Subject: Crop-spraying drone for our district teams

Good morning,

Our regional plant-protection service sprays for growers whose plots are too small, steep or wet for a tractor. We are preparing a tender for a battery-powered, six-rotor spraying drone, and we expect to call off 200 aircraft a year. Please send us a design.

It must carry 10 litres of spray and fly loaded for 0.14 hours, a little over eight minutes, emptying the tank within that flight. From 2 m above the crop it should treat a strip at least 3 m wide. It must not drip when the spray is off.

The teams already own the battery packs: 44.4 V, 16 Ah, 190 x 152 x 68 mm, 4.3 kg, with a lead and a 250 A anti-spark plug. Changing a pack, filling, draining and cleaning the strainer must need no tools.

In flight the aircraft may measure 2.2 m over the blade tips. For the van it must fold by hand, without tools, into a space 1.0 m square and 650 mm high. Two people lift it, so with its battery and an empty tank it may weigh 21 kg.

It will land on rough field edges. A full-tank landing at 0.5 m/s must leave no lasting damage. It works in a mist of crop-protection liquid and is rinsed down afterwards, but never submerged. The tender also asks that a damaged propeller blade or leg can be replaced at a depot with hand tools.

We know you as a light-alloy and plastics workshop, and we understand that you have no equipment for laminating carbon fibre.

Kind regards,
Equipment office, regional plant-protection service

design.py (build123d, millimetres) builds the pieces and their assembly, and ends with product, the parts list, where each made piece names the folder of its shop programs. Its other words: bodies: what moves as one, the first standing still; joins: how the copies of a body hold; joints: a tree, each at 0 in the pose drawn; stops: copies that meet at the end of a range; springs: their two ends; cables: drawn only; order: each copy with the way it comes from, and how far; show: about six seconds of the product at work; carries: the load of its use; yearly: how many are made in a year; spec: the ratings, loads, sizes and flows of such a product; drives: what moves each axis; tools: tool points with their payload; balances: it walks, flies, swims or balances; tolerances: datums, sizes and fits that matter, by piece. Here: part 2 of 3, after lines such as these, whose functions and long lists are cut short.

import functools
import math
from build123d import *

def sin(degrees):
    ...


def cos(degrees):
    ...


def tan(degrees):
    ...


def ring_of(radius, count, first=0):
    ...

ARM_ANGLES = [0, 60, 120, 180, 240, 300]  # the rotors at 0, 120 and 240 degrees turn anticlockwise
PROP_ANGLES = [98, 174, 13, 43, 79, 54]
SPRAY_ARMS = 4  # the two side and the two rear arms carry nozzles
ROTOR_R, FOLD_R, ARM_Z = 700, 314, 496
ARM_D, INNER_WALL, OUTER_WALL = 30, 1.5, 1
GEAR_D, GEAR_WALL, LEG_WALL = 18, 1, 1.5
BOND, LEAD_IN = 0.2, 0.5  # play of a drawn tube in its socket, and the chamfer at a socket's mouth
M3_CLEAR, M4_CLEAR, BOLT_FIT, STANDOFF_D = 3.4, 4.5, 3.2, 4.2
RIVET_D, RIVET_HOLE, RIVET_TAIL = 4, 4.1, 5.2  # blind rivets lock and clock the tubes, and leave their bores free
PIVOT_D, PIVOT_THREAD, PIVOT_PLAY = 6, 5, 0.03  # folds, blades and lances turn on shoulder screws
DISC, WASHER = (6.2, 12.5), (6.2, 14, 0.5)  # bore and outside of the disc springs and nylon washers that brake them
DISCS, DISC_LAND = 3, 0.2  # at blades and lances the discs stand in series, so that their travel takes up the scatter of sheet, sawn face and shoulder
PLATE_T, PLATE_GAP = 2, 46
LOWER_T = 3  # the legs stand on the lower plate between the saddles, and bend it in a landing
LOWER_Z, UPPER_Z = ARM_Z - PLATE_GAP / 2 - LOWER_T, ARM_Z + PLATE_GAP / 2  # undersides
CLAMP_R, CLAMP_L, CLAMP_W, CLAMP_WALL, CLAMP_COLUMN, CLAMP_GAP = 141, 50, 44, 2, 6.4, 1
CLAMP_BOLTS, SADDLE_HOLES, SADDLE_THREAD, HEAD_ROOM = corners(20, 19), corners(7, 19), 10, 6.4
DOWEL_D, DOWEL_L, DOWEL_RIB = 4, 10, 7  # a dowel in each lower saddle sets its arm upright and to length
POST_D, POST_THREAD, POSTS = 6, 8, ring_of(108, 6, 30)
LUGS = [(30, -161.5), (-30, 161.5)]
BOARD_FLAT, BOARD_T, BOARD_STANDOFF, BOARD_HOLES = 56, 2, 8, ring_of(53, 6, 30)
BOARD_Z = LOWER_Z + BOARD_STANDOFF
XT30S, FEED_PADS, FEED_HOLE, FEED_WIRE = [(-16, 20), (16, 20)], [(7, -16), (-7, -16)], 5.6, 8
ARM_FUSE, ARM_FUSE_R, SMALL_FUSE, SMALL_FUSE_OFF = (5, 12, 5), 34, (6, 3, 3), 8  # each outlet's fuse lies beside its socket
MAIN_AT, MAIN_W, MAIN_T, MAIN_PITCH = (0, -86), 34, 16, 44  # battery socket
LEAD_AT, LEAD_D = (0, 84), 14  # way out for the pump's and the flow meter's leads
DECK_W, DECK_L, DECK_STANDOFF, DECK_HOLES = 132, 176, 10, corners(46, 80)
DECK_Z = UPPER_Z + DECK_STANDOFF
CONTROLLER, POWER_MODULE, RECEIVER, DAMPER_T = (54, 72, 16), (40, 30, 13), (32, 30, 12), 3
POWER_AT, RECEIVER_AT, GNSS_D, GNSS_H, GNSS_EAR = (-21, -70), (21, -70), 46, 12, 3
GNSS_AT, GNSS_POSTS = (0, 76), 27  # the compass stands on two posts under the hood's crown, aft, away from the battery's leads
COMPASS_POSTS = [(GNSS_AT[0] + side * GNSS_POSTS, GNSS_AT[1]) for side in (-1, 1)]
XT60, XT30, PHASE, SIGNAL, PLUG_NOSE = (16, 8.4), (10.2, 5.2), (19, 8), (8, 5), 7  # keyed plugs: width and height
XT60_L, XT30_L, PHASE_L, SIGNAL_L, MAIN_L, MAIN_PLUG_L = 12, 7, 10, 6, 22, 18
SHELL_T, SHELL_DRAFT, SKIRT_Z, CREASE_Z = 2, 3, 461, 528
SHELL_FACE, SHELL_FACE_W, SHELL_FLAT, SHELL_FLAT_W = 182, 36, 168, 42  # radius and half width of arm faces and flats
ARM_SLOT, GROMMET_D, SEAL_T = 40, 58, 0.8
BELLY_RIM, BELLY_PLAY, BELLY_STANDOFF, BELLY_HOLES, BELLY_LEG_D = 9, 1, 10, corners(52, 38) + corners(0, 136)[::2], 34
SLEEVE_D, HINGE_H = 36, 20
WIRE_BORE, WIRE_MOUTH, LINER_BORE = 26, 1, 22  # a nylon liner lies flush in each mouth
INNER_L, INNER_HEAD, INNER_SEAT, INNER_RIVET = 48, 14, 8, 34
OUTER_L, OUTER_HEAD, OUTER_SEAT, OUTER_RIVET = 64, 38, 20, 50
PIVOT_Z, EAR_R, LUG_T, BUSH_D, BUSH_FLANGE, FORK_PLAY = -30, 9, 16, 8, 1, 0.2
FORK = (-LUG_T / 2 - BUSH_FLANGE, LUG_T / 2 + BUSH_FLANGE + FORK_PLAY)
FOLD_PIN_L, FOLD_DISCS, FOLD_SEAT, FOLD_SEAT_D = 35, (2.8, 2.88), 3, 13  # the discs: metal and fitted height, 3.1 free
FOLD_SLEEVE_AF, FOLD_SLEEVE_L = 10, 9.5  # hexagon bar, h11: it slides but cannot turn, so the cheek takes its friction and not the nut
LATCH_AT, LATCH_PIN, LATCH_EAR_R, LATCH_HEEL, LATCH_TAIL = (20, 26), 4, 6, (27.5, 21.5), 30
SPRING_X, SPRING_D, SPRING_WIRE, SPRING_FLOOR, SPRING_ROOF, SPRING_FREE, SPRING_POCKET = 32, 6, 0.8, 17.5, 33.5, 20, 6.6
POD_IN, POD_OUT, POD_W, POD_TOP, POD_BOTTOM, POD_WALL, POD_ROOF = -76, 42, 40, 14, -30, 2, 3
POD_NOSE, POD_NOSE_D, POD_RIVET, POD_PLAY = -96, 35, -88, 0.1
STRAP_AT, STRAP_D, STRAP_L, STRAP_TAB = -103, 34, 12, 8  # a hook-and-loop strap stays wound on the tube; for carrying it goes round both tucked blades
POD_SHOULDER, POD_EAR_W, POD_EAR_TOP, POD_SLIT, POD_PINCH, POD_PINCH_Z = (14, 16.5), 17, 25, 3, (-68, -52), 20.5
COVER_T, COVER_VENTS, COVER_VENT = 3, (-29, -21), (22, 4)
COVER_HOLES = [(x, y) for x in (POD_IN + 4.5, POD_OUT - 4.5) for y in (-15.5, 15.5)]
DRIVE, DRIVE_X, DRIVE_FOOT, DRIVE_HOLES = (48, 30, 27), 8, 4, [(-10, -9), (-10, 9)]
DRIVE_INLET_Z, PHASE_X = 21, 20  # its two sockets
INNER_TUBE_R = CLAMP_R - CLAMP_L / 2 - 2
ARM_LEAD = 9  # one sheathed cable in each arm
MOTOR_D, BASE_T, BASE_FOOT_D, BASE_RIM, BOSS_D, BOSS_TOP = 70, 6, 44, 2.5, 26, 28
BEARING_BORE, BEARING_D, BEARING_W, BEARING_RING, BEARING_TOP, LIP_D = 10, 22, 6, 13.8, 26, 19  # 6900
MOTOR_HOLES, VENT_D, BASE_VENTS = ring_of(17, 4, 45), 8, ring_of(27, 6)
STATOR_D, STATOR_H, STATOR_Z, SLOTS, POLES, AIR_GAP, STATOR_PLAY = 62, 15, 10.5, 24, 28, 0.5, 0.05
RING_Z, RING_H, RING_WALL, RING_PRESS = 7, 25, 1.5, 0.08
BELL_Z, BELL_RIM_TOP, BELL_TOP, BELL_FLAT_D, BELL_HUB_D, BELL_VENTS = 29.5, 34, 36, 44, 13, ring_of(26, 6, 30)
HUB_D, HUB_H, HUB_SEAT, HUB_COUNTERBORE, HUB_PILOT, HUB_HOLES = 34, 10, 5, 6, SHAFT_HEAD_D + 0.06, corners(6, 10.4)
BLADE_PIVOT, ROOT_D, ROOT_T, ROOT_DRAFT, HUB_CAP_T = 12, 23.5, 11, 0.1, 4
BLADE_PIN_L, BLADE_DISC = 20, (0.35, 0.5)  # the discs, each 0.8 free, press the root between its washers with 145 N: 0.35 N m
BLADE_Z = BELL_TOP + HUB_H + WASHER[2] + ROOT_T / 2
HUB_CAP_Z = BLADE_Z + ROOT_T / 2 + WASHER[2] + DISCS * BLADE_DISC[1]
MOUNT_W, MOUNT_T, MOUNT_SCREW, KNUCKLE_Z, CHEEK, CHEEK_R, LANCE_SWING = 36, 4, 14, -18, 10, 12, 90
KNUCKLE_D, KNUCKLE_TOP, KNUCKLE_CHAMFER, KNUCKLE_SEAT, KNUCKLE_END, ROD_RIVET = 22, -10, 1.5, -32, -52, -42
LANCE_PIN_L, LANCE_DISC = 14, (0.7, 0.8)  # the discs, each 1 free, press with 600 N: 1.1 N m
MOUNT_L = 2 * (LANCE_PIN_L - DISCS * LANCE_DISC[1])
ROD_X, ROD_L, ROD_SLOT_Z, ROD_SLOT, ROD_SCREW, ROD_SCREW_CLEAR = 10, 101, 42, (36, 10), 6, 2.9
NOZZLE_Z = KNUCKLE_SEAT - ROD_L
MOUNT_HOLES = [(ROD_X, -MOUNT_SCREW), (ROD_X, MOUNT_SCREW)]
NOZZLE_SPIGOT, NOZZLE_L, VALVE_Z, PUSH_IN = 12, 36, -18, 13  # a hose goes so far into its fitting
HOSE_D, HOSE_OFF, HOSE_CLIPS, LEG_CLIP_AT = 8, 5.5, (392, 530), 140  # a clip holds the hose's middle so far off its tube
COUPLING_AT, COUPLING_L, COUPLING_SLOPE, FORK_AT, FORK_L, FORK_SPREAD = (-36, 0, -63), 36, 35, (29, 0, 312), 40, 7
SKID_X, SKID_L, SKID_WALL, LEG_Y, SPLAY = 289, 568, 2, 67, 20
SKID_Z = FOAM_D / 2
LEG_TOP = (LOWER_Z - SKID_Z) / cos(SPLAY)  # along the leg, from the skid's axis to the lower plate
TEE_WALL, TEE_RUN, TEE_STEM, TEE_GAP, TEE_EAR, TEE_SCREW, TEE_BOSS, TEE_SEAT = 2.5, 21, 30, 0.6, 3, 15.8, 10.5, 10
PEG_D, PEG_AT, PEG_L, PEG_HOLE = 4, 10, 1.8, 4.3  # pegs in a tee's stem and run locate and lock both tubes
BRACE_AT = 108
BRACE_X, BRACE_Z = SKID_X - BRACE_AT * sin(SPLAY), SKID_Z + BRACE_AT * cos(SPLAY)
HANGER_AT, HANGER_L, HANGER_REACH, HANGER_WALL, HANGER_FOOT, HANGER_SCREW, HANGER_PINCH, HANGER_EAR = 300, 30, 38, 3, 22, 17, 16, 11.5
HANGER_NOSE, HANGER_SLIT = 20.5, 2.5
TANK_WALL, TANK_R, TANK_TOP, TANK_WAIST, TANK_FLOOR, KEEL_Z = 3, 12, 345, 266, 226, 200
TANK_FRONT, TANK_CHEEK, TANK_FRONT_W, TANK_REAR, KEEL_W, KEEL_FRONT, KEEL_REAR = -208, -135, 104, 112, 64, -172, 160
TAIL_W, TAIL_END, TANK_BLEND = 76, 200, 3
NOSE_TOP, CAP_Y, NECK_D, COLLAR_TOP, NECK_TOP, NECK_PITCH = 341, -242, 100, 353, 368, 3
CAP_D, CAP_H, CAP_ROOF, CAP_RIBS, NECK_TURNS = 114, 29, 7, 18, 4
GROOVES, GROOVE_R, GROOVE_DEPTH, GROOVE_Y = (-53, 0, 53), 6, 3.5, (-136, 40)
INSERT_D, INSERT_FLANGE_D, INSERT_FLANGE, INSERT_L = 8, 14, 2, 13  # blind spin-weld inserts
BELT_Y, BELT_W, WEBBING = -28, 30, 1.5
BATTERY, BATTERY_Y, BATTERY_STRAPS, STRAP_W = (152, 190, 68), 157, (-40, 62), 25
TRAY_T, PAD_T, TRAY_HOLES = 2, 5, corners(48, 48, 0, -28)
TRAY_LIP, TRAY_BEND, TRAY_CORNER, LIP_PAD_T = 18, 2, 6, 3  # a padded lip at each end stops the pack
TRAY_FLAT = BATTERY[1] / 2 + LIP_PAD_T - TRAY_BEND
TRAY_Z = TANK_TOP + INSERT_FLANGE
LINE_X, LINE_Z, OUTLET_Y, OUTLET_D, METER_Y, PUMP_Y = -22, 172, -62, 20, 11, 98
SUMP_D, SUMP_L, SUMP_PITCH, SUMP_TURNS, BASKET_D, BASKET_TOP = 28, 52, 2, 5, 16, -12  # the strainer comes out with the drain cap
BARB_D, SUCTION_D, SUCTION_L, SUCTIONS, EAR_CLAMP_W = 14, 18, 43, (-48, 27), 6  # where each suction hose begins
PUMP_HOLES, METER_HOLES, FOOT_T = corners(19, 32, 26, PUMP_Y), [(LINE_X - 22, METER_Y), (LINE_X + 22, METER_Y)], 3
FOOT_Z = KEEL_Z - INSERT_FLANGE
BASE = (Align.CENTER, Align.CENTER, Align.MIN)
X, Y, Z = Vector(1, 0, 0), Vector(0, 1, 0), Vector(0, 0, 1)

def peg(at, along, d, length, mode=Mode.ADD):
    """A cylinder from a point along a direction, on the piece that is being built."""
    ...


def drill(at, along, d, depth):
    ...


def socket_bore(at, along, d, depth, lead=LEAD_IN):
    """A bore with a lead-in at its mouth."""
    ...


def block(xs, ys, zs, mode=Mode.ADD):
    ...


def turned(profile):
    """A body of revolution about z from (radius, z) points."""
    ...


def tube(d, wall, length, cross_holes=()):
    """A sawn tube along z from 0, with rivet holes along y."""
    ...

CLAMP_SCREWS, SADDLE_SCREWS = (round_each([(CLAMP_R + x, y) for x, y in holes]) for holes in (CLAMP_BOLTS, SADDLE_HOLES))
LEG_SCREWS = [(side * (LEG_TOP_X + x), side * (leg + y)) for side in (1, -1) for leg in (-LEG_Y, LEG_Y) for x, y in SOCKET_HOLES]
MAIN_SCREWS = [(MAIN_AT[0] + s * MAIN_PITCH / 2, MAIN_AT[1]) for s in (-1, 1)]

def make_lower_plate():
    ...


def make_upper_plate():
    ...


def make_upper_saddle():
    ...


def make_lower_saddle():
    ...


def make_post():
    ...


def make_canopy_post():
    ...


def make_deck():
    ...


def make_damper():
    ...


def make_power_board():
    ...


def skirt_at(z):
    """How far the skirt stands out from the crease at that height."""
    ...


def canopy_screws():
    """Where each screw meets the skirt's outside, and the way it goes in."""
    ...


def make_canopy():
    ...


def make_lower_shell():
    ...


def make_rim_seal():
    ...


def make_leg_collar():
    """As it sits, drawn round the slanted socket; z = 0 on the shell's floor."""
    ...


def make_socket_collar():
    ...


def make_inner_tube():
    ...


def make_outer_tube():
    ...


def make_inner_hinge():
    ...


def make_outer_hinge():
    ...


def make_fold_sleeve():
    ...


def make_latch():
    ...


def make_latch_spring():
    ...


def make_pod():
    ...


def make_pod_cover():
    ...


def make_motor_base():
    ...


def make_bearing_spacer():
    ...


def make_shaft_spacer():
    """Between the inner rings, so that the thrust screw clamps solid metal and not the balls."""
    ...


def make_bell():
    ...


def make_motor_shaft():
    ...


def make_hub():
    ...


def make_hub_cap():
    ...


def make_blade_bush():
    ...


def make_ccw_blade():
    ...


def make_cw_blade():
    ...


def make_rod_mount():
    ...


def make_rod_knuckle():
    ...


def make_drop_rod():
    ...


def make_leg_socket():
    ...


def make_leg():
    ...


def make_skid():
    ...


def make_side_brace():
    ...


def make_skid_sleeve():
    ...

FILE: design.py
def make_tee_half():
    """Two of these make a tee: the run along x, the stem along y."""
    outside, reach = GEAR_D + 2 * TEE_WALL, TEE_SCREW + 4
    with BuildPart() as part:
        peg((-TEE_RUN, 0, 0), X, outside, 2 * TEE_RUN)
        peg((0, 0, 0), Y, outside - 0.4, TEE_STEM)
        with BuildSketch():
            with Locations((0, reach / 2 + 1)):
                RectangleRounded(2 * reach, reach - 2, 4)
        extrude(amount=TEE_EAR, taper=2)
        with BuildSketch():
            with Locations((TEE_SCREW, TEE_SCREW)):
                Circle(3.3)
        extrude(amount=TEE_BOSS, taper=1)
        with BuildSketch():  # draft on the three mouths
            with Locations((0, TEE_STEM / 2 - outside / 2)):
                Rectangle(2 * TEE_RUN, TEE_STEM + outside)
        extrude(amount=outside, taper=1, mode=Mode.INTERSECT)
        split(bisect_by=Plane.XY.offset(TEE_GAP / 2))
        add(tee_hollows(), mode=Mode.SUBTRACT)
    return part.part


def tee_hollows():
    """The seats of run and stem, the shoulder that the stem's tube stops on, and the screws' holes."""
    with BuildPart() as part:
        peg((-TEE_RUN - 2, 0, 0), X, GEAR_D, 2 * TEE_RUN + 4)
        peg((0, TEE_SEAT, 0), Y, GEAR_D, TEE_STEM - TEE_SEAT + 2)
        peg((0, 0, 0), Y, GEAR_D - 2, TEE_SEAT)
        for y in (0, TEE_SEAT + PEG_AT):
            drill((0, y, GEAR_D / 2 - PEG_L), Z, PEG_D, PEG_L + 1)
        peg((-TEE_SCREW, TEE_SCREW, 0), Z, BOLT_FIT, TEE_EAR)
        peg((TEE_SCREW, TEE_SCREW, 0), Z, 2.3, TEE_BOSS)
    return part.part


def hanger_profile():
    """An extruded clamp for the leg, with a foot for the tank."""
    r = GEAR_D / 2
    with BuildPart() as part:
        with BuildSketch() as section:
            Circle(r + HANGER_WALL)
            Rectangle(HANGER_NOSE, HANGER_EAR, align=(Align.MIN, Align.CENTER))
            Rectangle(HANGER_REACH, HANGER_WALL, align=(Align.MAX, Align.CENTER))
            with Locations((-HANGER_REACH, 0)):
                Rectangle(HANGER_WALL, 2 * HANGER_FOOT, align=(Align.MIN, Align.CENTER))
            fillet(section.vertices(), 1)
            Circle(r + BOND / 2, mode=Mode.SUBTRACT)
        extrude(amount=HANGER_L / 2, both=True)
    return part.part


def make_hanger():
    with BuildPart() as part:
        add(hanger_profile())
        socket_bore((0, 0, HANGER_L / 2), -Z, GEAR_D + BOND, 2 * LEAD_IN)
        drill((0, 0, 0), Y, RIVET_HOLE, GEAR_D)
        block((0, HANGER_NOSE), (-HANGER_SLIT / 2, HANGER_SLIT / 2), (-HANGER_L, HANGER_L), Mode.SUBTRACT)
        drill((HANGER_PINCH, 0, 0), -Y, M3_CLEAR, HANGER_EAR)
        drill((HANGER_PINCH, 0, 0), Y, 3, HANGER_EAR)
        for y in (-HANGER_SCREW, HANGER_SCREW):
            drill((-HANGER_REACH, y, 0), X, M4_CLEAR, HANGER_WALL)
    return part.part


# ================================================================ tank, in the aircraft's own x, y and z
LEGS = [Rot(0, 0, turn) * Pos(SKID_X, y, SKID_Z) * Rot(0, -SPLAY, 0) for turn in (0, 180) for y in (-LEG_Y, LEG_Y)]  # z along the leg
DOWN = Rot(180, 0, 0)
HANGER_SEATS = [leg * Pos(-HANGER_REACH - INSERT_FLANGE, y, HANGER_AT) * Rot(0, 90, 0) for leg in LEGS for y in (-HANGER_SCREW, HANGER_SCREW)]  # z out of the wall
TRAY_SEATS = [Pos(x, BATTERY_Y + y, TANK_TOP) for x, y in TRAY_HOLES]
KEEL_SEATS = [Pos(x, y, KEEL_Z) * DOWN for x, y in PUMP_HOLES + METER_HOLES]


def flank(z):
    """Half width of the tank's core at that height: its flanks lean as the legs do."""
    return SKID_X - (z - SKID_Z) * tan(SPLAY) - (HANGER_REACH + INSERT_FLANGE + TANK_R) / cos(SPLAY)


def tank_cores():
    """Hull, spine and tail as flat-sided cores, TANK_R inside the skin: for each, its right half's corners level by level."""
    r, top, floor, keel = TANK_R, TANK_TOP - TANK_R, TANK_FLOOR + TANK_R, KEEL_Z + TANK_R
    front, rear, nose = TANK_FRONT + r, TANK_REAR - r, NECK_D / 2 - 3
    hull = [(top, [(TANK_FRONT_W - 10, front + 2), (flank(top), TANK_CHEEK), (flank(top), rear - 2)]),
            (TANK_WAIST, [(TANK_FRONT_W - 8, front), (flank(TANK_WAIST), TANK_CHEEK + 30), (flank(TANK_WAIST), rear)]),
            (floor, [(TANK_FRONT_W - 14, front + 42), (flank(TANK_WAIST) - 24, TANK_CHEEK + 36), (flank(TANK_WAIST) - 24, rear - 10)])]
    spine = [(NOSE_TOP - r, [(nose * 0.42, CAP_Y - nose), (nose + 2, CAP_Y - nose * 0.42), (nose + 2, TAIL_END - 2 * r)]),
             (TANK_WAIST - 4, [(KEEL_W - r + 3, CAP_Y + 12), (KEEL_W - r + 3, TAIL_END - 2 * r)]),
             (keel, [(KEEL_W - r, KEEL_FRONT + 5), (KEEL_W - r, KEEL_REAR - r)])]
    tail = [(top, [(TAIL_W - r - 2, 40), (TAIL_W - r - 2, TAIL_END - r - 2)]),
            (TANK_WAIST, [(TAIL_W - r, 40), (TAIL_W - r, TAIL_END - r)]),
            (floor + 6, [(TAIL_W - r - 4, 40), (TAIL_W - r - 4, TAIL_END - 2 * r)])]
    return [[(side * x, y, z) for z, half in core for x, y in half for side in (-1, 1)] for core in (hull, spine, tail)]


def rounded_core(points, radius):
    with BuildPart() as part:
        ConvexPolyhedron(points, align=Align.NONE)
        offset(amount=radius, kind=Kind.ARC)
    return part.part


@functools.cache
def tank_body(inset=0, lid=0):
    """The tank as a solid, with its collar `lid` higher than it is trimmed; with inset, the room inside."""
    lumps = [*(rounded_core(core, TANK_R - inset) for core in tank_cores()), Pos(0, CAP_Y, NOSE_TOP - 8) * Cylinder(NECK_D / 2 - inset, COLLAR_TOP + lid - NOSE_TOP + 8, align=BASE, mode=Mode.PRIVATE)]
    with BuildPart() as part:
        add(lumps)
        fillet(new_edges(*lumps, combined=part.part), TANK_BLEND + inset)
        for x in GROOVES:
            with BuildSketch(Plane((x, sum(GROOVE_Y) / 2, TANK_TOP + GROOVE_R - GROOVE_DEPTH))):
                SlotCenterToCenter(GROOVE_Y[1] - GROOVE_Y[0], 2 * (GROOVE_R + inset), rotation=90)
                split(bisect_by=Plane.YZ)
            revolve(axis=Axis((x, 0, TANK_TOP + GROOVE_R - GROOVE_DEPTH), Y), mode=Mode.SUBTRACT)
        top = part.faces().filter_by(Plane.XY).sort_by(SortBy.AREA)[-1]
        fillet([edge for rim in top.inner_wires() for edge in rim.edges()], TANK_BLEND + 1 - inset)
    return part.part


def make_tank():
    with BuildPart() as part:
        add(tank_body())
        add(tank_body(TANK_WALL, 1), mode=Mode.SUBTRACT)
        for seat in HANGER_SEATS + TRAY_SEATS + KEEL_SEATS:
            out = Plane(seat).z_dir
            drill(seat.position + out, -out, INSERT_D, TANK_WALL + 2)
        drill((LINE_X, OUTLET_Y, KEEL_Z - 1), Z, OUTLET_D, TANK_WALL + 2)
    return part.part


def make_battery_tray():
    inside = TRAY_FLAT + TRAY_BEND
    with BuildPart() as part:
        with BuildSketch(Plane.YZ):
            RectangleRounded(2 * (inside + TRAY_T), 2 * TRAY_LIP, TRAY_BEND + TRAY_T, align=(Align.CENTER, Align.MIN))
            with Locations((0, TRAY_T)):
                RectangleRounded(2 * inside, 2 * TRAY_LIP, TRAY_BEND, align=(Align.CENTER, Align.MIN), mode=Mode.SUBTRACT)
            split(bisect_by=Plane.XZ.offset(-TRAY_LIP))
        extrude(amount=BATTERY[0] / 2, both=True)
        fillet(part.edges().filter_by(Axis.Y).group_by(Axis.Z)[-1], TRAY_CORNER)
        with BuildSketch():
            with Locations(TRAY_HOLES):
                Circle(M4_CLEAR / 2)
            with GridLocations(70, 24, 2, 3), Locations((0, -28)):
                SlotOverall(52, 12)
            with GridLocations(70, 24, 2, 2), Locations((0, 60)):
                SlotOverall(52, 12)
        extrude(amount=TRAY_T, mode=Mode.SUBTRACT)
    return part.part


def make_battery_pad():
    with BuildPart() as part:
        with BuildSketch():
            RectangleRounded(*BATTERY[:2], 8)
            with Locations(TRAY_HOLES):
                Circle(6, mode=Mode.SUBTRACT)
        extrude(amount=PAD_T)
    return part.part


# ================================================================ bought parts; soft ones reach into what they grip by their squeeze
CAP_HEADS = {2.5: (4.5, 2), 3: (5.5, 2.5), 4: (7, 3)}  # head, key
BUTTON_HEADS = {3: (5.7, 1.65, 2), 4: (7.6, 2.2, 2.5), 5: (9.5, 2.75, 3), 6: (10.5, 3.3, 4)}  # head, height, key
LOCK_NUTS = {3: (5.5, 2.4, 4), 5: (8, 4.7, 6.2)}  # across flats, hexagon, height
SHORT_THREAD, LONG_THREAD = 7, 9.5  # of the shoulder screws


def with_key(body, top, key, depth):
    with BuildPart() as part:
        add(body)
        with BuildSketch(Plane.XY.offset(top)):
            RegularPolygon(key / 2, 6, major_radius=False)
        extrude(amount=-depth, mode=Mode.SUBTRACT)
    return part.part


@functools.cache
def cap_screw(d, length):
    head, key = CAP_HEADS[d]
    return with_key(turned([(0, -length), (d / 2, -length), (d / 2, 0), (head / 2, 0), (head / 2, d), (0, d)]), d, key, d / 2)


@functools.cache
def button_screw(d, length):
    head, high, key = BUTTON_HEADS[d]
    return with_key(turned([(0, -length), (d / 2, -length), (d / 2, 0), (head / 2, 0), (head / 2, high * 0.3), (key * 0.65, high), (0, high)]), high, key, high * 0.6)


@functools.cache
def lock_nut(d):
    flats, body, high = LOCK_NUTS[d]
    with BuildPart() as part:
        with BuildSketch():
            RegularPolygon(flats / 2, 6, major_radius=False)
        extrude(amount=body)
        peg((0, 0, 0), Z, flats - 0.4, high)
        drill((0, 0, 0), Z, d, high)
    return part.part


@functools.cache
def ring(bore, outside, high):
    return tube(outside, (outside - bore) / 2, high)


def make_tee_screw():
    return with_key(turned([(0, -13), (0.3, -13), (1.45, -10.7), (1.45, 0), (2.75, 0), (2.75, 1.4), (1.8, 2.4), (0, 2.4)]), 2.4, 2, 1.2)


def shoulder_screw(length, threaded):
    r, tip = (PIVOT_D - PIVOT_PLAY) / 2, -length - threaded
    return with_key(turned([(0, tip), (PIVOT_THREAD / 2, tip), (PIVOT_THREAD / 2, -length), (r, -length), (r, 0), (5, 0), (5, 2.5), (4.5, 3), (0, 3)]), 3, 3, 2)


def disc_spring(thick, fitted):
    """As pressed; its rim stands on z = 0."""
    bore, rim = DISC[0] / 2, DISC[1] / 2
    return turned([(rim, 0), (rim, thick), (bore, fitted), (bore, fitted - thick)])


def disc_column(thick, fitted):
    """Discs in series, bore to bore and rim to rim, each pressed to that height; the lowest rim stands on z = 0."""
    bore, rim = DISC[0] / 2, DISC[1] / 2
    section = [(rim - DISC_LAND, 0), (rim, 0), (rim, thick), (bore + DISC_LAND, fitted), (bore, fitted), (bore, fitted - thick)]
    with BuildPart() as part:
        for i in range(DISCS):
            add(turned([(r, i * fitted + (fitted - z if i % 2 else z)) for r, z in section]))
    return part.part


def blind_rivet(outside, bore):
    """As set, through a sleeve of that outside diameter into a tube of that bore."""
    r, tail = RIVET_D / 2, RIVET_TAIL / 2
    grip = outside / 2 - math.sqrt((bore / 2) ** 2 - tail ** 2)
    return turned([(0, -grip - 2.5), (r, -grip - 2.5), (tail, -grip - 1), (tail, -grip), (r, -grip), (r, 0), (2 * r, 0), (2 * r, 0.4), (r, 1.2), (0, 1.2)])


def dowel(d, length):
    r = d / 2
    return turned([(0, 0), (r - 0.4, 0), (r, 0.4), (r, length - 0.4), (r - 0.4, length), (0, length)])


def make_clinch_nut():
    return turned([(1.5, -0.9), (STANDOFF_D / 2, -0.9), (STANDOFF_D / 2, 0), (3.15, 0), (3.15, 1.5), (1.5, 1.5)])


def make_fold_bush():
    r = PIVOT_D / 2 + 0.01
    return turned([(r, BUSH_FLANGE), (7, BUSH_FLANGE), (7, 0), (BUSH_D / 2 + 0.01, 0), (BUSH_D / 2 + 0.01, -7), (r, -7)])


def make_wire_liner():
    """z = 0 on the hinge's face, and z runs into the bore."""
    seat, bore, sunk = WIRE_BORE / 2 + 0.02, LINER_BORE / 2, 0.2
    with BuildPart() as part:
        add(turned([(bore, sunk), (seat + WIRE_MOUTH - sunk, sunk), (seat, WIRE_MOUTH), (seat, INNER_SEAT - 0.5), (bore, INNER_SEAT - 0.5)]))
        fillet(part.edges().filter_by(GeomType.CIRCLE).group_by(SortBy.RADIUS)[0], 1.5)
    return part.part


def make_tube_bung():
    """z = 0 on the inner tube's end. It grips the arm's cable, and keeps what runs in at the fold out of the body."""
    bore, seat = ARM_LEAD / 2, ARM_D / 2 - INNER_WALL + 0.2
    return turned([(bore, -1.5), (ARM_D / 2, -1.5), (ARM_D / 2, 0), (seat, 0), (seat, 6), (seat - 0.8, 8), (seat - 2.5, 8), (seat - 2.5, 1), (bore + 2, 1), (bore + 2, 6), (bore, 6)])


def make_blade_strap():
    with BuildPart() as part:
        with BuildSketch(Plane.YZ):
            Circle(STRAP_D / 2)
            Rectangle(2, STRAP_D / 2 + STRAP_TAB, align=(Align.CENTER, Align.MAX))
            Circle(ARM_D / 2, mode=Mode.SUBTRACT)
        extrude(amount=STRAP_L / 2, both=True)
    return part.part


def make_grommet():
    """z = 0 in the middle of the skirt's wall."""
    bore, waist, rim = ARM_D / 2 - 0.3, ARM_SLOT / 2, GROMMET_D / 2
    return turned([(bore, -4.5), (waist + 2, -4.5), (waist + 2, -2.2), (waist, -2.2), (waist, 2.2), (rim, 2.2), (rim, 3.5), (waist + 3, 6), (bore, 6.5)])


def lead_grommet(panel):
    bore, waist = LEAD_D / 2 - 1.7, LEAD_D / 2
    return turned([(bore, -1.5), (waist + 0.3, -1.5), (waist + 1, 0), (waist, 0), (waist, panel), (waist + 2, panel), (waist + 2, panel + 1.5), (bore, panel + 1.5)])


def make_stator():
    r, yoke = STATOR_D / 2, 19
    with BuildPart() as part:
        with BuildSketch(Plane.XY.offset(STATOR_Z)):  # laminations
            Circle(r)
            Circle(r - 1.5, mode=Mode.SUBTRACT)
            with PolarLocations(r, SLOTS, 180 / SLOTS):
                Rectangle(4, 1.8, mode=Mode.SUBTRACT)
            Circle(yoke + 1)
            Circle((BOSS_D + STATOR_PLAY) / 2, mode=Mode.SUBTRACT)
        extrude(amount=STATOR_H)
        with BuildSketch(Plane.XY.offset(STATOR_Z - 3)):  # a coil on each tooth
            with PolarLocations((r + yoke - 1) / 2, SLOTS):
                Rectangle(r - yoke - 1, 4.6)
        extrude(amount=STATOR_H + 6)
    return part.part


def make_magnet_ring():
    inside, face = MOTOR_D / 2 - RING_WALL, STATOR_D / 2 + AIR_GAP
    with BuildPart() as part:
        with BuildSketch(Plane.XY.offset(RING_Z)):
            Circle(MOTOR_D / 2)
            Circle(inside, mode=Mode.SUBTRACT)
        extrude(amount=RING_H)
        with BuildSketch(Plane.XY.offset(STATOR_Z)):
            with PolarLocations(face + 1.1, POLES):
                Rectangle(2.2, 5.8)
        extrude(amount=STATOR_H)
    return part.part


def cased(size, edge=3):
    with BuildPart() as part:
        with BuildSketch():
            RectangleRounded(size[0], size[1], edge)
        extrude(amount=size[2])
    return part.part


def facing(point, out):
    """The mouth of a level socket: z out of it, x across its pins."""
    return Plane(point, x_dir=Z.cross(out), z_dir=out).location


def sockets(mouths, size):
    """Sinks keyed sockets into the piece that is being built."""
    for mouth in mouths:
        add(mouth * plug_nose(*size), mode=Mode.SUBTRACT)


DRIVE_INLET, DRIVE_OUTLET = facing((DRIVE_X - DRIVE[0] / 2, 0, DRIVE_INLET_Z), -X), facing((PHASE_X, 0, DRIVE[2] + PHASE[1] / 2), -X)
PUMP_POWER, PUMP_SIGNAL, METER_SIGNAL = facing((100, 8, 0), X), facing((100, -6, 6), X), facing((16, 0, 10), X)
SIDE_PORTS = [(math.copysign(1, cos(a)), round(26 * sin(a))) for a in ARM_ANGLES] + [(1, 12), (-1, -12)]  # the drives, the pump and the flow meter
END_PORTS = [(-18, -1), (18, -1), (0, 1)]  # power module, radio and compass
PORTS = ([facing((side * CONTROLLER[0] / 2, y, CONTROLLER[2] / 2), X * side) for side, y in SIDE_PORTS]
         + [facing((x, end * CONTROLLER[1] / 2, CONTROLLER[2] / 2), Y * end) for x, end in END_PORTS])


def make_flight_controller():
    with BuildPart() as part:
        add(cased(CONTROLLER))
        sockets(PORTS, SIGNAL)
    return part.part


def make_motor_drive():
    with BuildPart() as part:
        with Locations((DRIVE_X, 0, 0)):
            add(cased(DRIVE, 2))
        block((ROD_X - 7, ROD_X + 7), (-DRIVE[1], DRIVE[1]), (0, DRIVE_FOOT), Mode.SUBTRACT)
        block((PHASE_X, PHASE_X + PHASE_L), (-PHASE[0] / 2, PHASE[0] / 2), (DRIVE[2], DRIVE[2] + PHASE[1]))
        sockets([DRIVE_INLET], XT60)
        sockets([DRIVE_OUTLET], PHASE)
        for x, y in DRIVE_HOLES:
            drill((x, y, 0), Z, 3, 6)
    return part.part


def make_nozzle_body():
    """z = 0 at the rod's end; the check valve points outward."""
    with BuildPart() as part:
        add(turned([(0, NOZZLE_SPIGOT), (7.3, NOZZLE_SPIGOT), (7.85, NOZZLE_SPIGOT - 0.6), (7.85, 0), (10, 0), (10, -6), (8, -8), (8, -NOZZLE_L + 5), (10, -NOZZLE_L + 4), (10, -NOZZLE_L), (0, -NOZZLE_L)]))
        for d, x0, x1 in ((15, 0, 13), (24, 13, 27), (15, 27, 40)):
            peg((x0, 0, VALVE_Z), X, d, x1 - x0)
        for y, z in ring_of(12, 8):
            peg((14, y, VALVE_Z + z), X, 3, 12)
        add(Pos(0, 0, NOZZLE_SPIGOT) * ring(HOSE_D, 14, PUSH_IN))
        drill((0, 0, NOZZLE_SPIGOT), -Z, 3, NOZZLE_SPIGOT + NOZZLE_L)
        drill((0, 0, VALVE_Z), X, 4, 20)
        drill((-8, 0, ROD_SCREW), X, 2.5, 5.5)
    return part.part


def make_nozzle_cap():
    with BuildPart() as part:
        add(turned([(2, 0), (11.5, 0), (12.5, -2), (12.5, -13), (9, -18), (6.5, -19), (5, -27), (0.8, -28), (0.8, -24), (2, -22)]))
        with BuildSketch(Plane.XY.offset(-3)):
            SlotOverall(31, 4, rotation=90)
            Circle(10, mode=Mode.SUBTRACT)
        extrude(amount=-10)
        block((-6, 6), (-0.6, 0.6), (-28, -26), Mode.SUBTRACT)
    return part.part


def hose_tie(d):
    """Round a tube of that diameter along x, with the hose below it."""
    with BuildPart() as part:
        with BuildSketch(Plane.YZ):
            Circle(d / 2 + 1)
            with Locations((0, -d / 2 - HOSE_OFF)):
                Circle(HOSE_D / 2 + 1.5)
                Circle(HOSE_D / 2 + 0.1, mode=Mode.SUBTRACT)
            Circle(d / 2, mode=Mode.SUBTRACT)
        extrude(amount=2, both=True)
    return part.part


def make_hose_coupling():
    end, bore = COUPLING_L / 2, HOSE_D / 2
    half = [(7, end), (7, end - 2), (5, end - 2), (5, end - 3), (6.8, end - 3), (6.8, 5), (5.5, 3)]
    return turned([(bore, end), *half, *[(r, -z) for r, z in half[::-1]], (bore, -end)])


def make_hose_fork():
    """A push-in Y with a clip for the leg; z along the leg."""
    x, _, z = FORK_AT
    with BuildPart() as part:
        peg((x, 0, z - FORK_L / 2), Z, 14, FORK_L / 2)
        for y in (-FORK_SPREAD, FORK_SPREAD):
            peg((x, y, z - 4), Z, 14.4, FORK_L / 2 + 4)
        peg((0, 0, z + 8), Z, GEAR_D + 4, 8)
        block((0, x), (-2, 2), (z + 8, z + 16))
        drill((0, 0, z), Z, GEAR_D, FORK_L)
        drill((x, 0, z - FORK_L / 2), Z, HOSE_D, FORK_L / 2 + 2)
        drill((x, -FORK_SPREAD, z + 1), Y, 5, 2 * FORK_SPREAD)
        for y in (-FORK_SPREAD, FORK_SPREAD):
            drill((x, y, z), Z, HOSE_D, FORK_L)
    return part.part


def make_tank_insert():
    with BuildPart() as part:
        peg((0, 0, 0), Z, INSERT_FLANGE_D, INSERT_FLANGE)
        peg((0, 0, 0), -Z, INSERT_D, INSERT_L - INSERT_FLANGE)
        drill((0, 0, INSERT_FLANGE), -Z, 4, INSERT_L - 2)
    return part.part


def make_filler_neck():
    """z = 0 on its rim."""
    r, seat, spigot = NECK_D / 2, COLLAR_TOP - NECK_TOP, NECK_D / 2 - TANK_WALL - 0.4
    return turned([(r - 6, 0), (r, 0), (r, seat), (spigot, seat), (spigot, seat - 4), (r - 6, seat - 4)])


def make_filler_cap():
    """z = 0 on the neck's rim."""
    r, bottom = CAP_D / 2, CAP_ROOF - CAP_H
    with BuildPart() as part:
        add(turned([(0, 0), (NECK_D / 2, 0), (NECK_D / 2, -NECK_TURNS * NECK_PITCH), (NECK_D / 2 + 2, bottom), (r + 1, bottom), (r + 1, bottom + 3), (r - 2, bottom + 4), (r - 2, CAP_ROOF - 2), (r - 4, CAP_ROOF), (43, CAP_ROOF), (41, 3), (30, 3), (29, 4.5), (0, 4.5)]))
        for x, y in ring_of(r - 2.5, CAP_RIBS):
            peg((x, y, bottom + 2), Z, 5, CAP_H - 5)
        drill((0, 0, 0), Z, 2, CAP_ROOF)  # vent
    return part.part


def make_outlet():
    """z = 0 under the keel: a sump, level with the tank's floor, with a barb at its side and a thread at its foot."""
    drop, r, throat = KEEL_Z - LINE_Z, SUMP_D / 2, BASKET_D / 2 - 1
    with BuildPart() as part:
        peg((0, r - 2, -drop), Y, BARB_D, 12)
        add(turned([(throat, TANK_WALL), (OUTLET_D / 2, TANK_WALL), (OUTLET_D / 2, 0), (17, 0), (17, -6), (r, -9), (r, -SUMP_L), (r - 3, -SUMP_L), (r - 3, BASKET_TOP), (throat, BASKET_TOP)]))
        drill((0, 0, -drop), Y, 9, 24)
    return part.part


def make_drain_cap():
    """z = 0 under the keel. The liquid falls into its basket and leaves by the windows, whose mesh is left out"""
    r, basket, rim = SUMP_D / 2, BASKET_D / 2, SUMP_PITCH * SUMP_TURNS - SUMP_L
    with BuildPart() as part:
        add(turned([(0, -SUMP_L - 3), (r + 2, -SUMP_L - 3), (r + 3, -SUMP_L - 2), (r + 3, rim), (r, rim), (r, -SUMP_L), (basket, -SUMP_L), (basket, BASKET_TOP), (basket - 1, BASKET_TOP), (basket - 1, -SUMP_L), (0, -SUMP_L)]))
        for x, y in ring_of(r + 2.5, 8):
            peg((x, y, -SUMP_L - 1), Z, 3, rim + SUMP_L)
        for z in (-19, -28, -37):
            for along in (X, Y):
                drill(Z * z - along * (basket + 1), along, 7, BASKET_D + 2)
    return part.part


def make_ear_clamp():
    with BuildPart() as part:
        add(ring(SUCTION_D - 0.6, SUCTION_D + 0.8, EAR_CLAMP_W))
        block((-3, 3), (SUCTION_D / 2, SUCTION_D / 2 + 3), (0, EAR_CLAMP_W))
    return part.part


def make_flow_meter():
    with BuildPart() as part:
        peg((0, 0, -11), Z, 32, FOOT_Z - LINE_Z + 11)
        peg((0, -26, 0), Y, BARB_D, 52)
        with BuildSketch(Plane.XY.offset(FOOT_Z - LINE_Z)):
            SlotOverall(56, 14)
        extrude(amount=-FOOT_T)
        for x, _ in METER_HOLES:
            drill((x - LINE_X, 0, 0), Z, M4_CLEAR, FOOT_Z - LINE_Z)
        drill((0, -26, 0), Y, 9, 52)
        sockets([METER_SIGNAL], SIGNAL)
    return part.part


def make_pump():
    """123 x 76 x 50; x = 0 in the line of the ports, the shaft along x."""
    top = FOOT_Z - LINE_Z
    with BuildPart() as part:
        with BuildSketch(Plane.YZ):
            RectangleRounded(50, 48, 7)
        extrude(amount=23, both=True)
        peg((23, 0, 0), X, 44, 77)
        peg((0, -38, 0), Y, BARB_D, 38)
        peg((0, 0, 0), Y, 10, 38)
        block((23, 73), (-38, 38), (top - FOOT_T, top))
        block((23, 73), (-12, 12), (0, top))
        for x, y in PUMP_HOLES:
            drill((x - LINE_X, y - PUMP_Y, 0), Z, M4_CLEAR, top)
        for d, x, length in ((8.05, 8, 84), (30, 36, 44), (22, 12, 14)):
            drill((x, 0, 0), X, d, length)
        drill((0, -38, 0), Y, 6.5, 76)
        sockets([PUMP_POWER], XT30)
        sockets([PUMP_SIGNAL], SIGNAL)
    return part.part


def make_pump_rotor():
    with BuildPart() as part:
        peg((8.2, 0, 0), X, 8, 83.6)
        peg((38, 0, 0), X, 28, 40)
        peg((15, 0, 1.5), X, 16, 8)  # the eccentric that works the diaphragm
    return part.part


def make_hose_tee():
    """y = 0 at the end of the pump's port."""
    with BuildPart() as part:
        peg((0, -10, 0), Y, 15, 24)
        peg((-20, 14, 0), X, 14, 40)
        drill((0, -10, 0), Y, 10, 10)
        drill((0, 0, 0), Y, 6, 14)
        drill((-20, 14, 0), X, HOSE_D, 40)
    return part.part


def make_tank_strap():
    """Round the tank, on the corners of hull and keel."""
    half = [(flank(TANK_TOP - TANK_R), TANK_TOP - TANK_R), (flank(TANK_WAIST), TANK_WAIST), (flank(TANK_WAIST) - 24, TANK_FLOOR + TANK_R), (KEEL_W - TANK_R, KEEL_Z + TANK_R)]
    with BuildPart() as part:
        with BuildSketch(Plane.XZ):
            core = Polygon(*[(-x, z) for x, z in half], *half[::-1], align=None, mode=Mode.PRIVATE)
            offset(core, TANK_R + WEBBING)
            offset(core, TANK_R, mode=Mode.SUBTRACT)
        extrude(amount=BELT_W / 2, both=True)
    return part.part


def make_battery():
    with BuildPart() as part:
        add(cased(BATTERY, 8))
        fillet(part.edges().group_by(Axis.Z)[-1], 4)
    return part.part


def make_lip_pad():
    with BuildPart() as part:
        Box(BATTERY[0] - 2 * TRAY_CORNER, LIP_PAD_T, TRAY_LIP - TRAY_T - PAD_T, align=BASE)
    return part.part


def make_battery_strap():
    high = TRAY_T + PAD_T + BATTERY[2]
    with BuildPart() as part:
        with BuildSketch(Plane.XZ):
            with Locations((0, high / 2)):
                RectangleRounded(BATTERY[0] + 2 * WEBBING, high + 2 * WEBBING, WEBBING)
                Rectangle(BATTERY[0], high, mode=Mode.SUBTRACT)
        extrude(amount=STRAP_W / 2, both=True)
    return part.part


def socket(wide, high, long):
    """A keyed socket that opens toward +z; x across the pins."""
    with BuildPart() as part:
        Box(wide, high, long, align=BASE)
        with Locations((0, 0, long)):
            add(plug_nose(wide, high), mode=Mode.SUBTRACT)
    return part.part

def plug_nose(wide, high):
    with BuildPart() as part:
        with BuildSketch() as section:
            Rectangle(wide - 2, high - 2)
            chamfer(section.vertices().group_by(Axis.X)[-1], (high - 2) / 3)
        extrude(amount=-PLUG_NOSE)
    return part.part


def plug(wide, high, long):
    with BuildPart() as part:
        Box(wide, high, long, align=BASE)
        add(plug_nose(wide + 0.06, high + 0.06))
    return part.part


def make_battery_socket():
    """z = 0 on the lower plate; it opens downward."""
    with BuildPart() as part:
        with Locations(Pos(0, 0, MAIN_L - 12) * DOWN):
            add(socket(MAIN_W, MAIN_T, MAIN_L))
        with BuildSketch():
            SlotOverall(MAIN_PITCH + 10, 10)
        extrude(amount=6)
        for x in (-MAIN_PITCH / 2, MAIN_PITCH / 2):
            drill((x, 0, 0), Z, 3, 6)
    return part.part


def make_gnss():
    with BuildPart() as part:
        with BuildSketch():
            SlotOverall(2 * GNSS_POSTS + 9, 9)
            with Locations((-GNSS_POSTS, 0), (GNSS_POSTS, 0)):
                Circle(M3_CLEAR / 2, mode=Mode.SUBTRACT)
        extrude(amount=GNSS_EAR)
        add(turned([(0, 0), (GNSS_D / 2, 0), (GNSS_D / 2, GNSS_H - 4), (GNSS_D / 2 - 4, GNSS_H), (0, GNSS_H)]))
    return part.part


# ================================================================ where the copies stand
TO_X, TO_Y, FROM_Y = Rot(0, 90, 0), Rot(-90, 0, 0), Rot(90, 0, 0)  # a piece's z toward +x, +y and -y
ARMS = [Pos(0, 0, ARM_Z) * Rot(0, 0, a) for a in ARM_ANGLES]
FOLDS = [arm * Pos(FOLD_R, 0, 0) for arm in ARMS]
PODS = [arm * Pos(ROTOR_R, 0, 0) for arm in ARMS]
MOTORS = [pod * Pos(0, 0, POD_TOP) for pod in PODS]
PROPS = [Pos(motor.position) * Rot(0, 0, a) for motor, a in zip(MOTORS, PROP_ANGLES)]
PIVOTS = [[prop * Rot(0, 0, a) * Pos(BLADE_PIVOT, 0, BLADE_Z) for a in (0, 180)] for prop in PROPS]
COVERS = [pod * Pos(0, 0, POD_BOTTOM - COVER_T) for pod in PODS]
DRIVE_FEET = [cover * Pos(0, 0, COVER_T) for cover in COVERS]
LANCES = [cover * Pos(ROD_X, 0, 0) for cover in COVERS[:SPRAY_ARMS]]
KNUCKLES = [lance * Pos(0, 0, KNUCKLE_Z) * Rot(0, -90, 0) for lance in LANCES]  # z along the screw, toward its head
NOZZLES = [lance * Pos(0, 0, NOZZLE_Z) for lance in LANCES]
COUPLINGS = [pod * Pos(COUPLING_AT) * Rot(0, 90 + COUPLING_SLOPE, 0) for pod in PODS[:SPRAY_ARMS]]
SOCKETS = [leg * Pos(0, 0, LEG_TOP) for leg in LEGS]
REAR_LEGS = [LEGS[1], LEGS[2]]  # right, left
LEG_CLIPS = [leg * Plane((0, 0, LEG_CLIP_AT), x_dir=Z, z_dir=-Y * hand).location for leg, hand in zip(REAR_LEGS, (1, -1))]
SIDES = [Rot(0, 0, turn) for turn in (0, 180)]
TEES = ([leg * Plane((0, 0, 0), x_dir=Y, z_dir=X).location for leg in LEGS]
        + [leg * Plane((0, 0, BRACE_AT), x_dir=Z * way, z_dir=-X).location for leg, way in zip(LEGS, (1, -1, 1, -1))]
        + [side * Plane((BRACE_X, 0, BRACE_Z), x_dir=Y, z_dir=Z).location for side in SIDES])
BOARD_TOP, DECK_TOP, PLATE_TOP = BOARD_Z + BOARD_T, DECK_Z + PLATE_T / 2, UPPER_Z + PLATE_T
OUTLETS = [Rot(0, 0, a) * Plane((BOARD_FLAT, 0, BOARD_TOP + XT60[1] / 2), x_dir=Y, z_dir=X).location for a in ARM_ANGLES]
MAIN = Pos(*MAIN_AT, LOWER_Z + LOWER_T)
PUMP, METER, SUMP = Pos(LINE_X, PUMP_Y, LINE_Z), Pos(LINE_X, METER_Y, LINE_Z), Pos(LINE_X, OUTLET_Y, KEEL_Z)
CONTROLLER_AT, GNSS_Z = Pos(0, 0, DECK_TOP + DAMPER_T), PLATE_TOP + PLATE_GAP
SIGNAL_PLUGS = [CONTROLLER_AT * port for port in PORTS] + [PUMP * PUMP_SIGNAL, METER * METER_SIGNAL]
BATTERY_Z = TRAY_Z + TRAY_T + PAD_T
GROMMET_R = SHELL_FACE + skirt_at(ARM_Z) - SHELL_T / 2


def at(place, x=0, y=0, z=0):
    return [round(v, 3) for v in (place * Pos(x, y, z)).position]


def way(place, x=0, y=0, z=0):
    return [round(v, 5) for v in ((place * Pos(x, y, z)).position - place.position).normalized()]


if __name__ == "__main__":
    upper_saddle, lower_saddle = make_upper_saddle(), make_lower_saddle()
    post, canopy_post, inner_tube, outer_tube, grommet = make_post(), make_canopy_post(), make_inner_tube(), make_outer_tube(), make_grommet()
    inner_hinge, outer_hinge, latch, latch_spring, latch_pin, fold_pin, fold_bush = make_inner_hinge(), make_outer_hinge(), make_latch(), make_latch_spring(), dowel(LATCH_PIN, SLEEVE_D), shoulder_screw(FOLD_PIN_L, LONG_THREAD), make_fold_bush()
    pod, pod_cover, motor_drive, motor_base, stator, magnet_ring, bell = make_pod(), make_pod_cover(), make_motor_drive(), make_motor_base(), make_stator(), make_magnet_ring(), make_bell()
    bearing_spacer, motor_shaft, hub, hub_cap, ccw_blade, cw_blade = make_bearing_spacer(), make_motor_shaft(), make_hub(), make_hub_cap(), make_ccw_blade(), make_cw_blade()
    rod_mount, drop_rod, nozzle_body, nozzle_cap, hose_clip, hose_coupling, hose_fork = make_rod_mount(), make_drop_rod(), make_nozzle_body(), make_nozzle_cap(), hose_tie(ARM_D), make_hose_coupling(), make_hose_fork()
    leg_socket, leg_tube, skid, side_brace, skid_sleeve, tee_half, hanger = make_leg_socket(), make_leg(), make_skid(), make_side_brace(), make_skid_sleeve(), make_tee_half(), make_hanger()
    shaft_spacer, blade_bush, blade_screw, blade_spring, blade_strap = make_shaft_spacer(), make_blade_bush(), shoulder_screw(BLADE_PIN_L, SHORT_THREAD), disc_column(*BLADE_DISC), make_blade_strap()
    saddle_dowel, tube_bung, fold_sleeve, fold_spring, leg_clip = dowel(DOWEL_D, DOWEL_L), make_tube_bung(), make_fold_sleeve(), disc_spring(*FOLD_DISCS), hose_tie(GEAR_D)
    leg_collar, rod_knuckle, lance_screw, lance_spring, clinch_nut = make_leg_collar(), make_rod_knuckle(), shoulder_screw(LANCE_PIN_L, SHORT_THREAD), disc_column(*LANCE_DISC), make_clinch_nut()
    inner_rivet, outer_rivet = (blind_rivet(SLEEVE_D - 1, ARM_D - 2 * wall) for wall in (INNER_WALL, OUTER_WALL))
    rod_rivet, hanger_rivet = blind_rivet(KNUCKLE_D, GEAR_D - 2 * GEAR_WALL), blind_rivet(GEAR_D + 2 * HANGER_WALL, GEAR_D - 2 * LEG_WALL)
    tank_insert, battery_strap, tee_screw, ear_clamp = make_tank_insert(), make_battery_strap(), make_tee_screw(), make_ear_clamp()
    arm_socket, arm_plug, small_socket, small_plug = socket(*XT60, 18), plug(*XT60, XT60_L), socket(*XT30, 10), plug(*XT30, XT30_L)
    phase_plug, signal_plug, wire_liner, lip_pad = plug(*PHASE, PHASE_L), plug(*SIGNAL, SIGNAL_L), make_wire_liner(), make_lip_pad()
    arm_fuse, small_fuse = cased(ARM_FUSE, 1), cased(SMALL_FUSE, 0.5)
    assembly = Compound(children=[
        Pos(0, 0, LOWER_Z) * make_lower_plate(),  # Lower plate
        Pos(*LEAD_AT, LOWER_Z) * lead_grommet(LOWER_T),  # Lead grommet
        Pos(*LEAD_AT, SKIRT_Z) * lead_grommet(SHELL_T),  # Shell grommet
        Pos(0, 0, UPPER_Z) * make_upper_plate(),  # Upper plate
        *[arm * Pos(CLAMP_R, 0, 0) * DOWN * lower_saddle for arm in ARMS],  # Lower saddle
        *[arm * Pos(CLAMP_R, 0, -PLATE_GAP / 2) * saddle_dowel for arm in ARMS],  # Saddle dowel
        *[arm * Pos(CLAMP_R, 0, 0) * upper_saddle for arm in ARMS],  # Upper saddle
        *[arm * Pos(CLAMP_R + x, y, PLATE_GAP / 2) * cap_screw(3, 30) for arm in ARMS for x, y in CLAMP_BOLTS],  # Clamp screw
        *[arm * Pos(CLAMP_R + x, y, LOWER_Z - ARM_Z) * DOWN * cap_screw(3, 10) for arm in ARMS for x, y in CLAMP_BOLTS],  # Saddle screw
        *[Pos(x, y, PLATE_TOP) * cap_screw(3, 10) for x, y in SADDLE_SCREWS],  # Plate screw
        *[Pos(x, y, z) * post for z, places in ((LOWER_Z + LOWER_T, POSTS), (PLATE_TOP, COMPASS_POSTS)) for x, y in places],  # Post
        *[Pos(x, y, LOWER_Z + LOWER_T) * side * canopy_post for (x, y), side in zip(LUGS, SIDES)],  # Canopy post
        *[Pos(x, y, z) * turn * button_screw(3, 8) for z, turn in ((LOWER_Z, DOWN), (PLATE_TOP, Pos())) for x, y in POSTS + LUGS],  # Post screw
        Pos(0, 0, SKIRT_Z) * make_canopy(),  # Canopy
        *[Plane(spot, z_dir=-inward).location * ring(3.2, 9, SEAL_T) for spot, inward in canopy_screws()],  # Canopy washer
        *[Plane(spot - inward * SEAL_T, z_dir=-inward).location * button_screw(3, 10) for spot, inward in canopy_screws()],  # Canopy screw
        Pos(0, 0, SKIRT_Z) * make_lower_shell(),  # Lower shell
        Pos(0, 0, SKIRT_Z) * make_rim_seal(),  # Rim seal
        *[place * Pos(0, 0, (SKIRT_Z + SHELL_T - LOWER_Z) / cos(SPLAY)) * Rot(0, SPLAY, 0) * leg_collar for place in SOCKETS],  # Leg collar
        Pos(*MAIN_AT, SKIRT_Z + SHELL_T) * make_socket_collar(),  # Socket collar
        *[Pos(x, y, LOWER_Z + LOWER_T) * DOWN * ring(3, STANDOFF_D, BELLY_STANDOFF) for x, y in BELLY_HOLES],  # Shell standoff
        *[Pos(x, y, LOWER_Z) * DOWN * ring(STANDOFF_D + 0.1, 10, LOWER_Z - SKIRT_Z - SHELL_T) for x, y in BELLY_HOLES],  # Shell spacer
        *[Pos(x, y, SKIRT_Z) * DOWN * ring(3.2, 9, SEAL_T) for x, y in BELLY_HOLES],  # Shell washer
        *[Pos(x, y, SKIRT_Z - SEAL_T) * DOWN * button_screw(3, 8) for x, y in BELLY_HOLES],  # Shell screw
        *[arm * Pos(GROMMET_R, 0, 0) * TO_X * grommet for arm in ARMS],  # Grommet
        *[Pos(x, y, LOWER_Z) * ring(3, STANDOFF_D, BOARD_STANDOFF) for x, y in BOARD_HOLES],  # Board standoff
        Pos(0, 0, BOARD_Z) * make_power_board(),  # Power board
        *[Pos(x, y, BOARD_TOP) * button_screw(3, 8) for x, y in BOARD_HOLES],  # Board screw
        *[outlet * Pos(0, 0, -18) * arm_socket for outlet in OUTLETS],  # Arm socket
        *[outlet * arm_plug for outlet in OUTLETS],  # Arm plug
        *[Pos(x, y, BOARD_TOP) * small_socket for x, y in XT30S],  # Small socket
        *[Pos(x, y, BOARD_TOP + 10) * small_plug for x, y in XT30S],  # Small plug
        *[Rot(0, 0, a) * Pos(ARM_FUSE_R, 0, BOARD_TOP) * arm_fuse for a in ARM_ANGLES],  # Arm fuse
        *[Pos(x, y - SMALL_FUSE_OFF, BOARD_TOP) * small_fuse for x, y in XT30S],  # Small fuse
        MAIN * make_battery_socket(),  # Battery socket
        MAIN * Pos(0, 0, -12) * DOWN * plug(MAIN_W, MAIN_T, MAIN_PLUG_L),  # Battery plug
        *[Pos(x, y, LOWER_Z) * DOWN * button_screw(3, 10) for x, y in MAIN_SCREWS],  # Socket screw
        *[Pos(x, y, UPPER_Z) * ring(3, STANDOFF_D, DECK_STANDOFF) for x, y in DECK_HOLES],  # Deck standoff
        Pos(0, 0, DECK_Z) * make_deck(),  # Deck
        *[Pos(x, y, DECK_TOP) * button_screw(3, 8) for x, y in DECK_HOLES],  # Deck screw
        Pos(0, 0, DECK_TOP) * make_damper(),  # Damper
        CONTROLLER_AT * make_flight_controller(),  # Flight controller
        *[mouth * signal_plug for mouth in SIGNAL_PLUGS],  # Signal plug
        Pos(*POWER_AT, DECK_TOP) * cased(POWER_MODULE),  # Power module
        Pos(*RECEIVER_AT, DECK_TOP) * cased(RECEIVER),  # Radio receiver
        Pos(*GNSS_AT, GNSS_Z) * make_gnss(),  # Satellite receiver
        *[Pos(x, y, z) * turn * button_screw(3, 8) for z, turn in ((UPPER_Z, DOWN), (GNSS_Z + GNSS_EAR, Pos())) for x, y in COMPASS_POSTS],  # Compass screw
        *[arm * Pos(INNER_TUBE_R, 0, 0) * TO_X * inner_tube for arm in ARMS],  # Inner tube
        *[arm * Pos(INNER_TUBE_R, 0, 0) * TO_X * tube_bung for arm in ARMS],  # Tube bung
        *[fold * inner_hinge for fold in FOLDS],  # Inner hinge
        *[fold * outer_hinge for fold in FOLDS],  # Outer hinge
        *[fold * Rot(0, turn, 0) * wire_liner for fold in FOLDS for turn in (-90, 90)],  # Wire liner
        *[fold * Pos(0, 0, PIVOT_Z) * turn * Pos(0, 0, LUG_T / 2) * fold_bush for fold in FOLDS for turn in (FROM_Y, TO_Y)],  # Fold bush
        *[fold * Pos(0, FOLD_SEAT - SLEEVE_D / 2, PIVOT_Z) * FROM_Y * fold_spring for fold in FOLDS],  # Fold spring
        *[fold * Pos(0, FOLD_SEAT - SLEEVE_D / 2 - FOLD_DISCS[1], PIVOT_Z) * FROM_Y * fold_pin for fold in FOLDS],  # Fold pin
        *[fold * Pos(0, -FORK[0], PIVOT_Z) * TO_Y * Rot(0, 0, 30) * fold_sleeve for fold in FOLDS],  # Fold sleeve
        *[fold * Pos(0, FOLD_SLEEVE_L - FORK[0], PIVOT_Z) * TO_Y * lock_nut(PIVOT_THREAD) for fold in FOLDS],  # Fold nut
        *[fold * Pos(-INNER_RIVET, 0, 0) * turn * Pos(0, 0, (SLEEVE_D - 1) / 2) * inner_rivet for fold in FOLDS for turn in (FROM_Y, TO_Y)],  # Inner rivet
        *[fold * Pos(OUTER_RIVET, 0, 0) * turn * Pos(0, 0, (SLEEVE_D - 1) / 2) * outer_rivet for fold in FOLDS for turn in (FROM_Y, TO_Y)],  # Outer rivet
        *[fold * latch for fold in FOLDS],  # Latch
        *[fold * Pos(LATCH_AT[0], -SLEEVE_D / 2, LATCH_AT[1]) * TO_Y * latch_pin for fold in FOLDS],  # Latch pin
        *[fold * Pos(SPRING_X, 0, SPRING_FLOOR) * latch_spring for fold in FOLDS],  # Latch spring
        *[fold * Pos(OUTER_SEAT, 0, 0) * TO_X * outer_tube for fold in FOLDS],  # Outer tube
        *[place * pod for place in PODS],  # Pod
        *[place * Pos(POD_RIVET, 0, 0) * turn * Pos(0, 0, POD_NOSE_D / 2) * outer_rivet for place in PODS for turn in (FROM_Y, TO_Y)],  # Pod rivet
        *[place * Pos(STRAP_AT, 0, 0) * blade_strap for place in PODS],  # Blade strap
        *[place * Pos(x, -POD_EAR_W / 2, POD_PINCH_Z) * FROM_Y * cap_screw(4, 16) for place in PODS for x in POD_PINCH],  # Pinch screw
        *[cover * pod_cover for cover in COVERS],  # Pod cover
        *[cover * Pos(x, y, 0) * DOWN * button_screw(3, 8) for cover in COVERS for x, y in COVER_HOLES],  # Cover screw
        *[foot * motor_drive for foot in DRIVE_FEET],  # Motor drive
        *[foot * DRIVE_INLET * arm_plug for foot in DRIVE_FEET],  # Drive plug
        *[foot * DRIVE_OUTLET * phase_plug for foot in DRIVE_FEET],  # Phase plug
        *[cover * Pos(x, y, 0) * DOWN * button_screw(3, 8) for cover in COVERS for x, y in DRIVE_HOLES],  # Drive screw
        *[motor * motor_base for motor in MOTORS],  # Motor base
        *[motor * Pos(x, y, -POD_ROOF) * DOWN * cap_screw(4, 8) for motor in MOTORS for x, y in MOTOR_HOLES],  # Motor screw
        *[motor * stator for motor in MOTORS],  # Stator
        *[motor * Pos(0, 0, z) * ring(BEARING_RING + 0.2, BEARING_D, BEARING_W) for motor in MOTORS for z in (0, BEARING_TOP - BEARING_W)],  # Bearing outer ring
        *[motor * Pos(0, 0, z) * ring(BEARING_BORE, BEARING_RING, BEARING_W) for motor in MOTORS for z in (0, BEARING_TOP - BEARING_W)],  # Bearing inner ring
        *[motor * Pos(0, 0, BEARING_W) * bearing_spacer for motor in MOTORS],  # Bearing spacer
        *[prop * Pos(0, 0, BEARING_W) * shaft_spacer for prop in PROPS],  # Shaft spacer
        *[prop * bell for prop in PROPS],  # Bell
        *[prop * magnet_ring for prop in PROPS],  # Magnet ring
        *[prop * motor_shaft for prop in PROPS],  # Motor shaft
        *[prop * DOWN * ring(6.4, 12, 1.6) for prop in PROPS],  # Thrust washer
        *[prop * DOWN * Pos(0, 0, 1.6) * button_screw(6, 12) for prop in PROPS],  # Thrust screw
        *[prop * Pos(0, 0, BELL_TOP) * hub for prop in PROPS],  # Hub
        *[prop * Pos(x, y, BELL_TOP + HUB_SEAT) * cap_screw(3, 10) for prop in PROPS for x, y in HUB_HOLES],  # Hub screw
        *[pivot * ccw_blade for pair in PIVOTS[0::2] for pivot in pair],  # CCW blade
        *[pivot * cw_blade for pair in PIVOTS[1::2] for pivot in pair],  # CW blade
        *[pivot * Pos(0, 0, -ROOT_T / 2) * blade_bush for pair in PIVOTS for pivot in pair],  # Blade bush
        *[pivot * turn * Pos(0, 0, ROOT_T / 2) * ring(*WASHER) for turn in (DOWN, Pos()) for pair in PIVOTS for pivot in pair],  # Friction washer
        *[pivot * Pos(0, 0, ROOT_T / 2 + WASHER[2]) * blade_spring for pair in PIVOTS for pivot in pair],  # Blade spring
        *[prop * Pos(0, 0, HUB_CAP_Z) * hub_cap for prop in PROPS],  # Hub cap
        *[pivot * Pos(0, 0, HUB_CAP_Z + HUB_CAP_T - BLADE_Z) * blade_screw for pair in PIVOTS for pivot in pair],  # Blade screw
        *[lance * rod_mount for lance in LANCES],  # Rod mount
        *[foot * Pos(x, y, 0) * clinch_nut for foot in DRIVE_FEET[:SPRAY_ARMS] for x, y in MOUNT_HOLES],  # Mount nut
        *[cover * Pos(x, y, -MOUNT_T) * DOWN * button_screw(3, 10) for cover in COVERS[:SPRAY_ARMS] for x, y in MOUNT_HOLES],  # Mount screw
        *[lance * rod_knuckle for lance in LANCES],  # Rod knuckle
        *[knuckle * ring(*WASHER) for knuckle in KNUCKLES],  # Lance washer
        *[knuckle * Pos(0, 0, MOUNT_L / 2) * lance_spring for knuckle in KNUCKLES],  # Lance spring
        *[knuckle * Pos(0, 0, LANCE_PIN_L) * lance_screw for knuckle in KNUCKLES],  # Lance screw
        *[lance * Pos(-KNUCKLE_D / 2, 0, ROD_RIVET) * Rot(0, -90, 0) * rod_rivet for lance in LANCES],  # Rod rivet
        *[nozzle * drop_rod for nozzle in NOZZLES],  # Drop rod
        *[nozzle * nozzle_body for nozzle in NOZZLES],  # Nozzle body
        *[nozzle * Pos(0, 0, -NOZZLE_L) * nozzle_cap for nozzle in NOZZLES],  # Nozzle cap
        *[nozzle * Pos(-GEAR_D / 2, 0, ROD_SCREW) * Rot(0, -90, 0) * cap_screw(2.5, 6) for nozzle in NOZZLES],  # Nozzle screw
        *[arm * Pos(r, 0, 0) * hose_clip for arm in ARMS[:SPRAY_ARMS] for r in HOSE_CLIPS],  # Hose clip
        *[place * hose_coupling for place in COUPLINGS],  # Hose coupling
        *[leg * hose_fork for leg in REAR_LEGS],  # Hose fork
        *[place * leg_clip for place in LEG_CLIPS],  # Leg clip
        *[place * leg_socket for place in SOCKETS],  # Leg socket
        *[Pos(x, y, LOWER_Z + LOWER_T) * cap_screw(4, 10) for x, y in LEG_SCREWS],  # Leg screw
        *[leg * Pos(0, 0, TEE_SEAT) * leg_tube for leg in LEGS],  # Leg
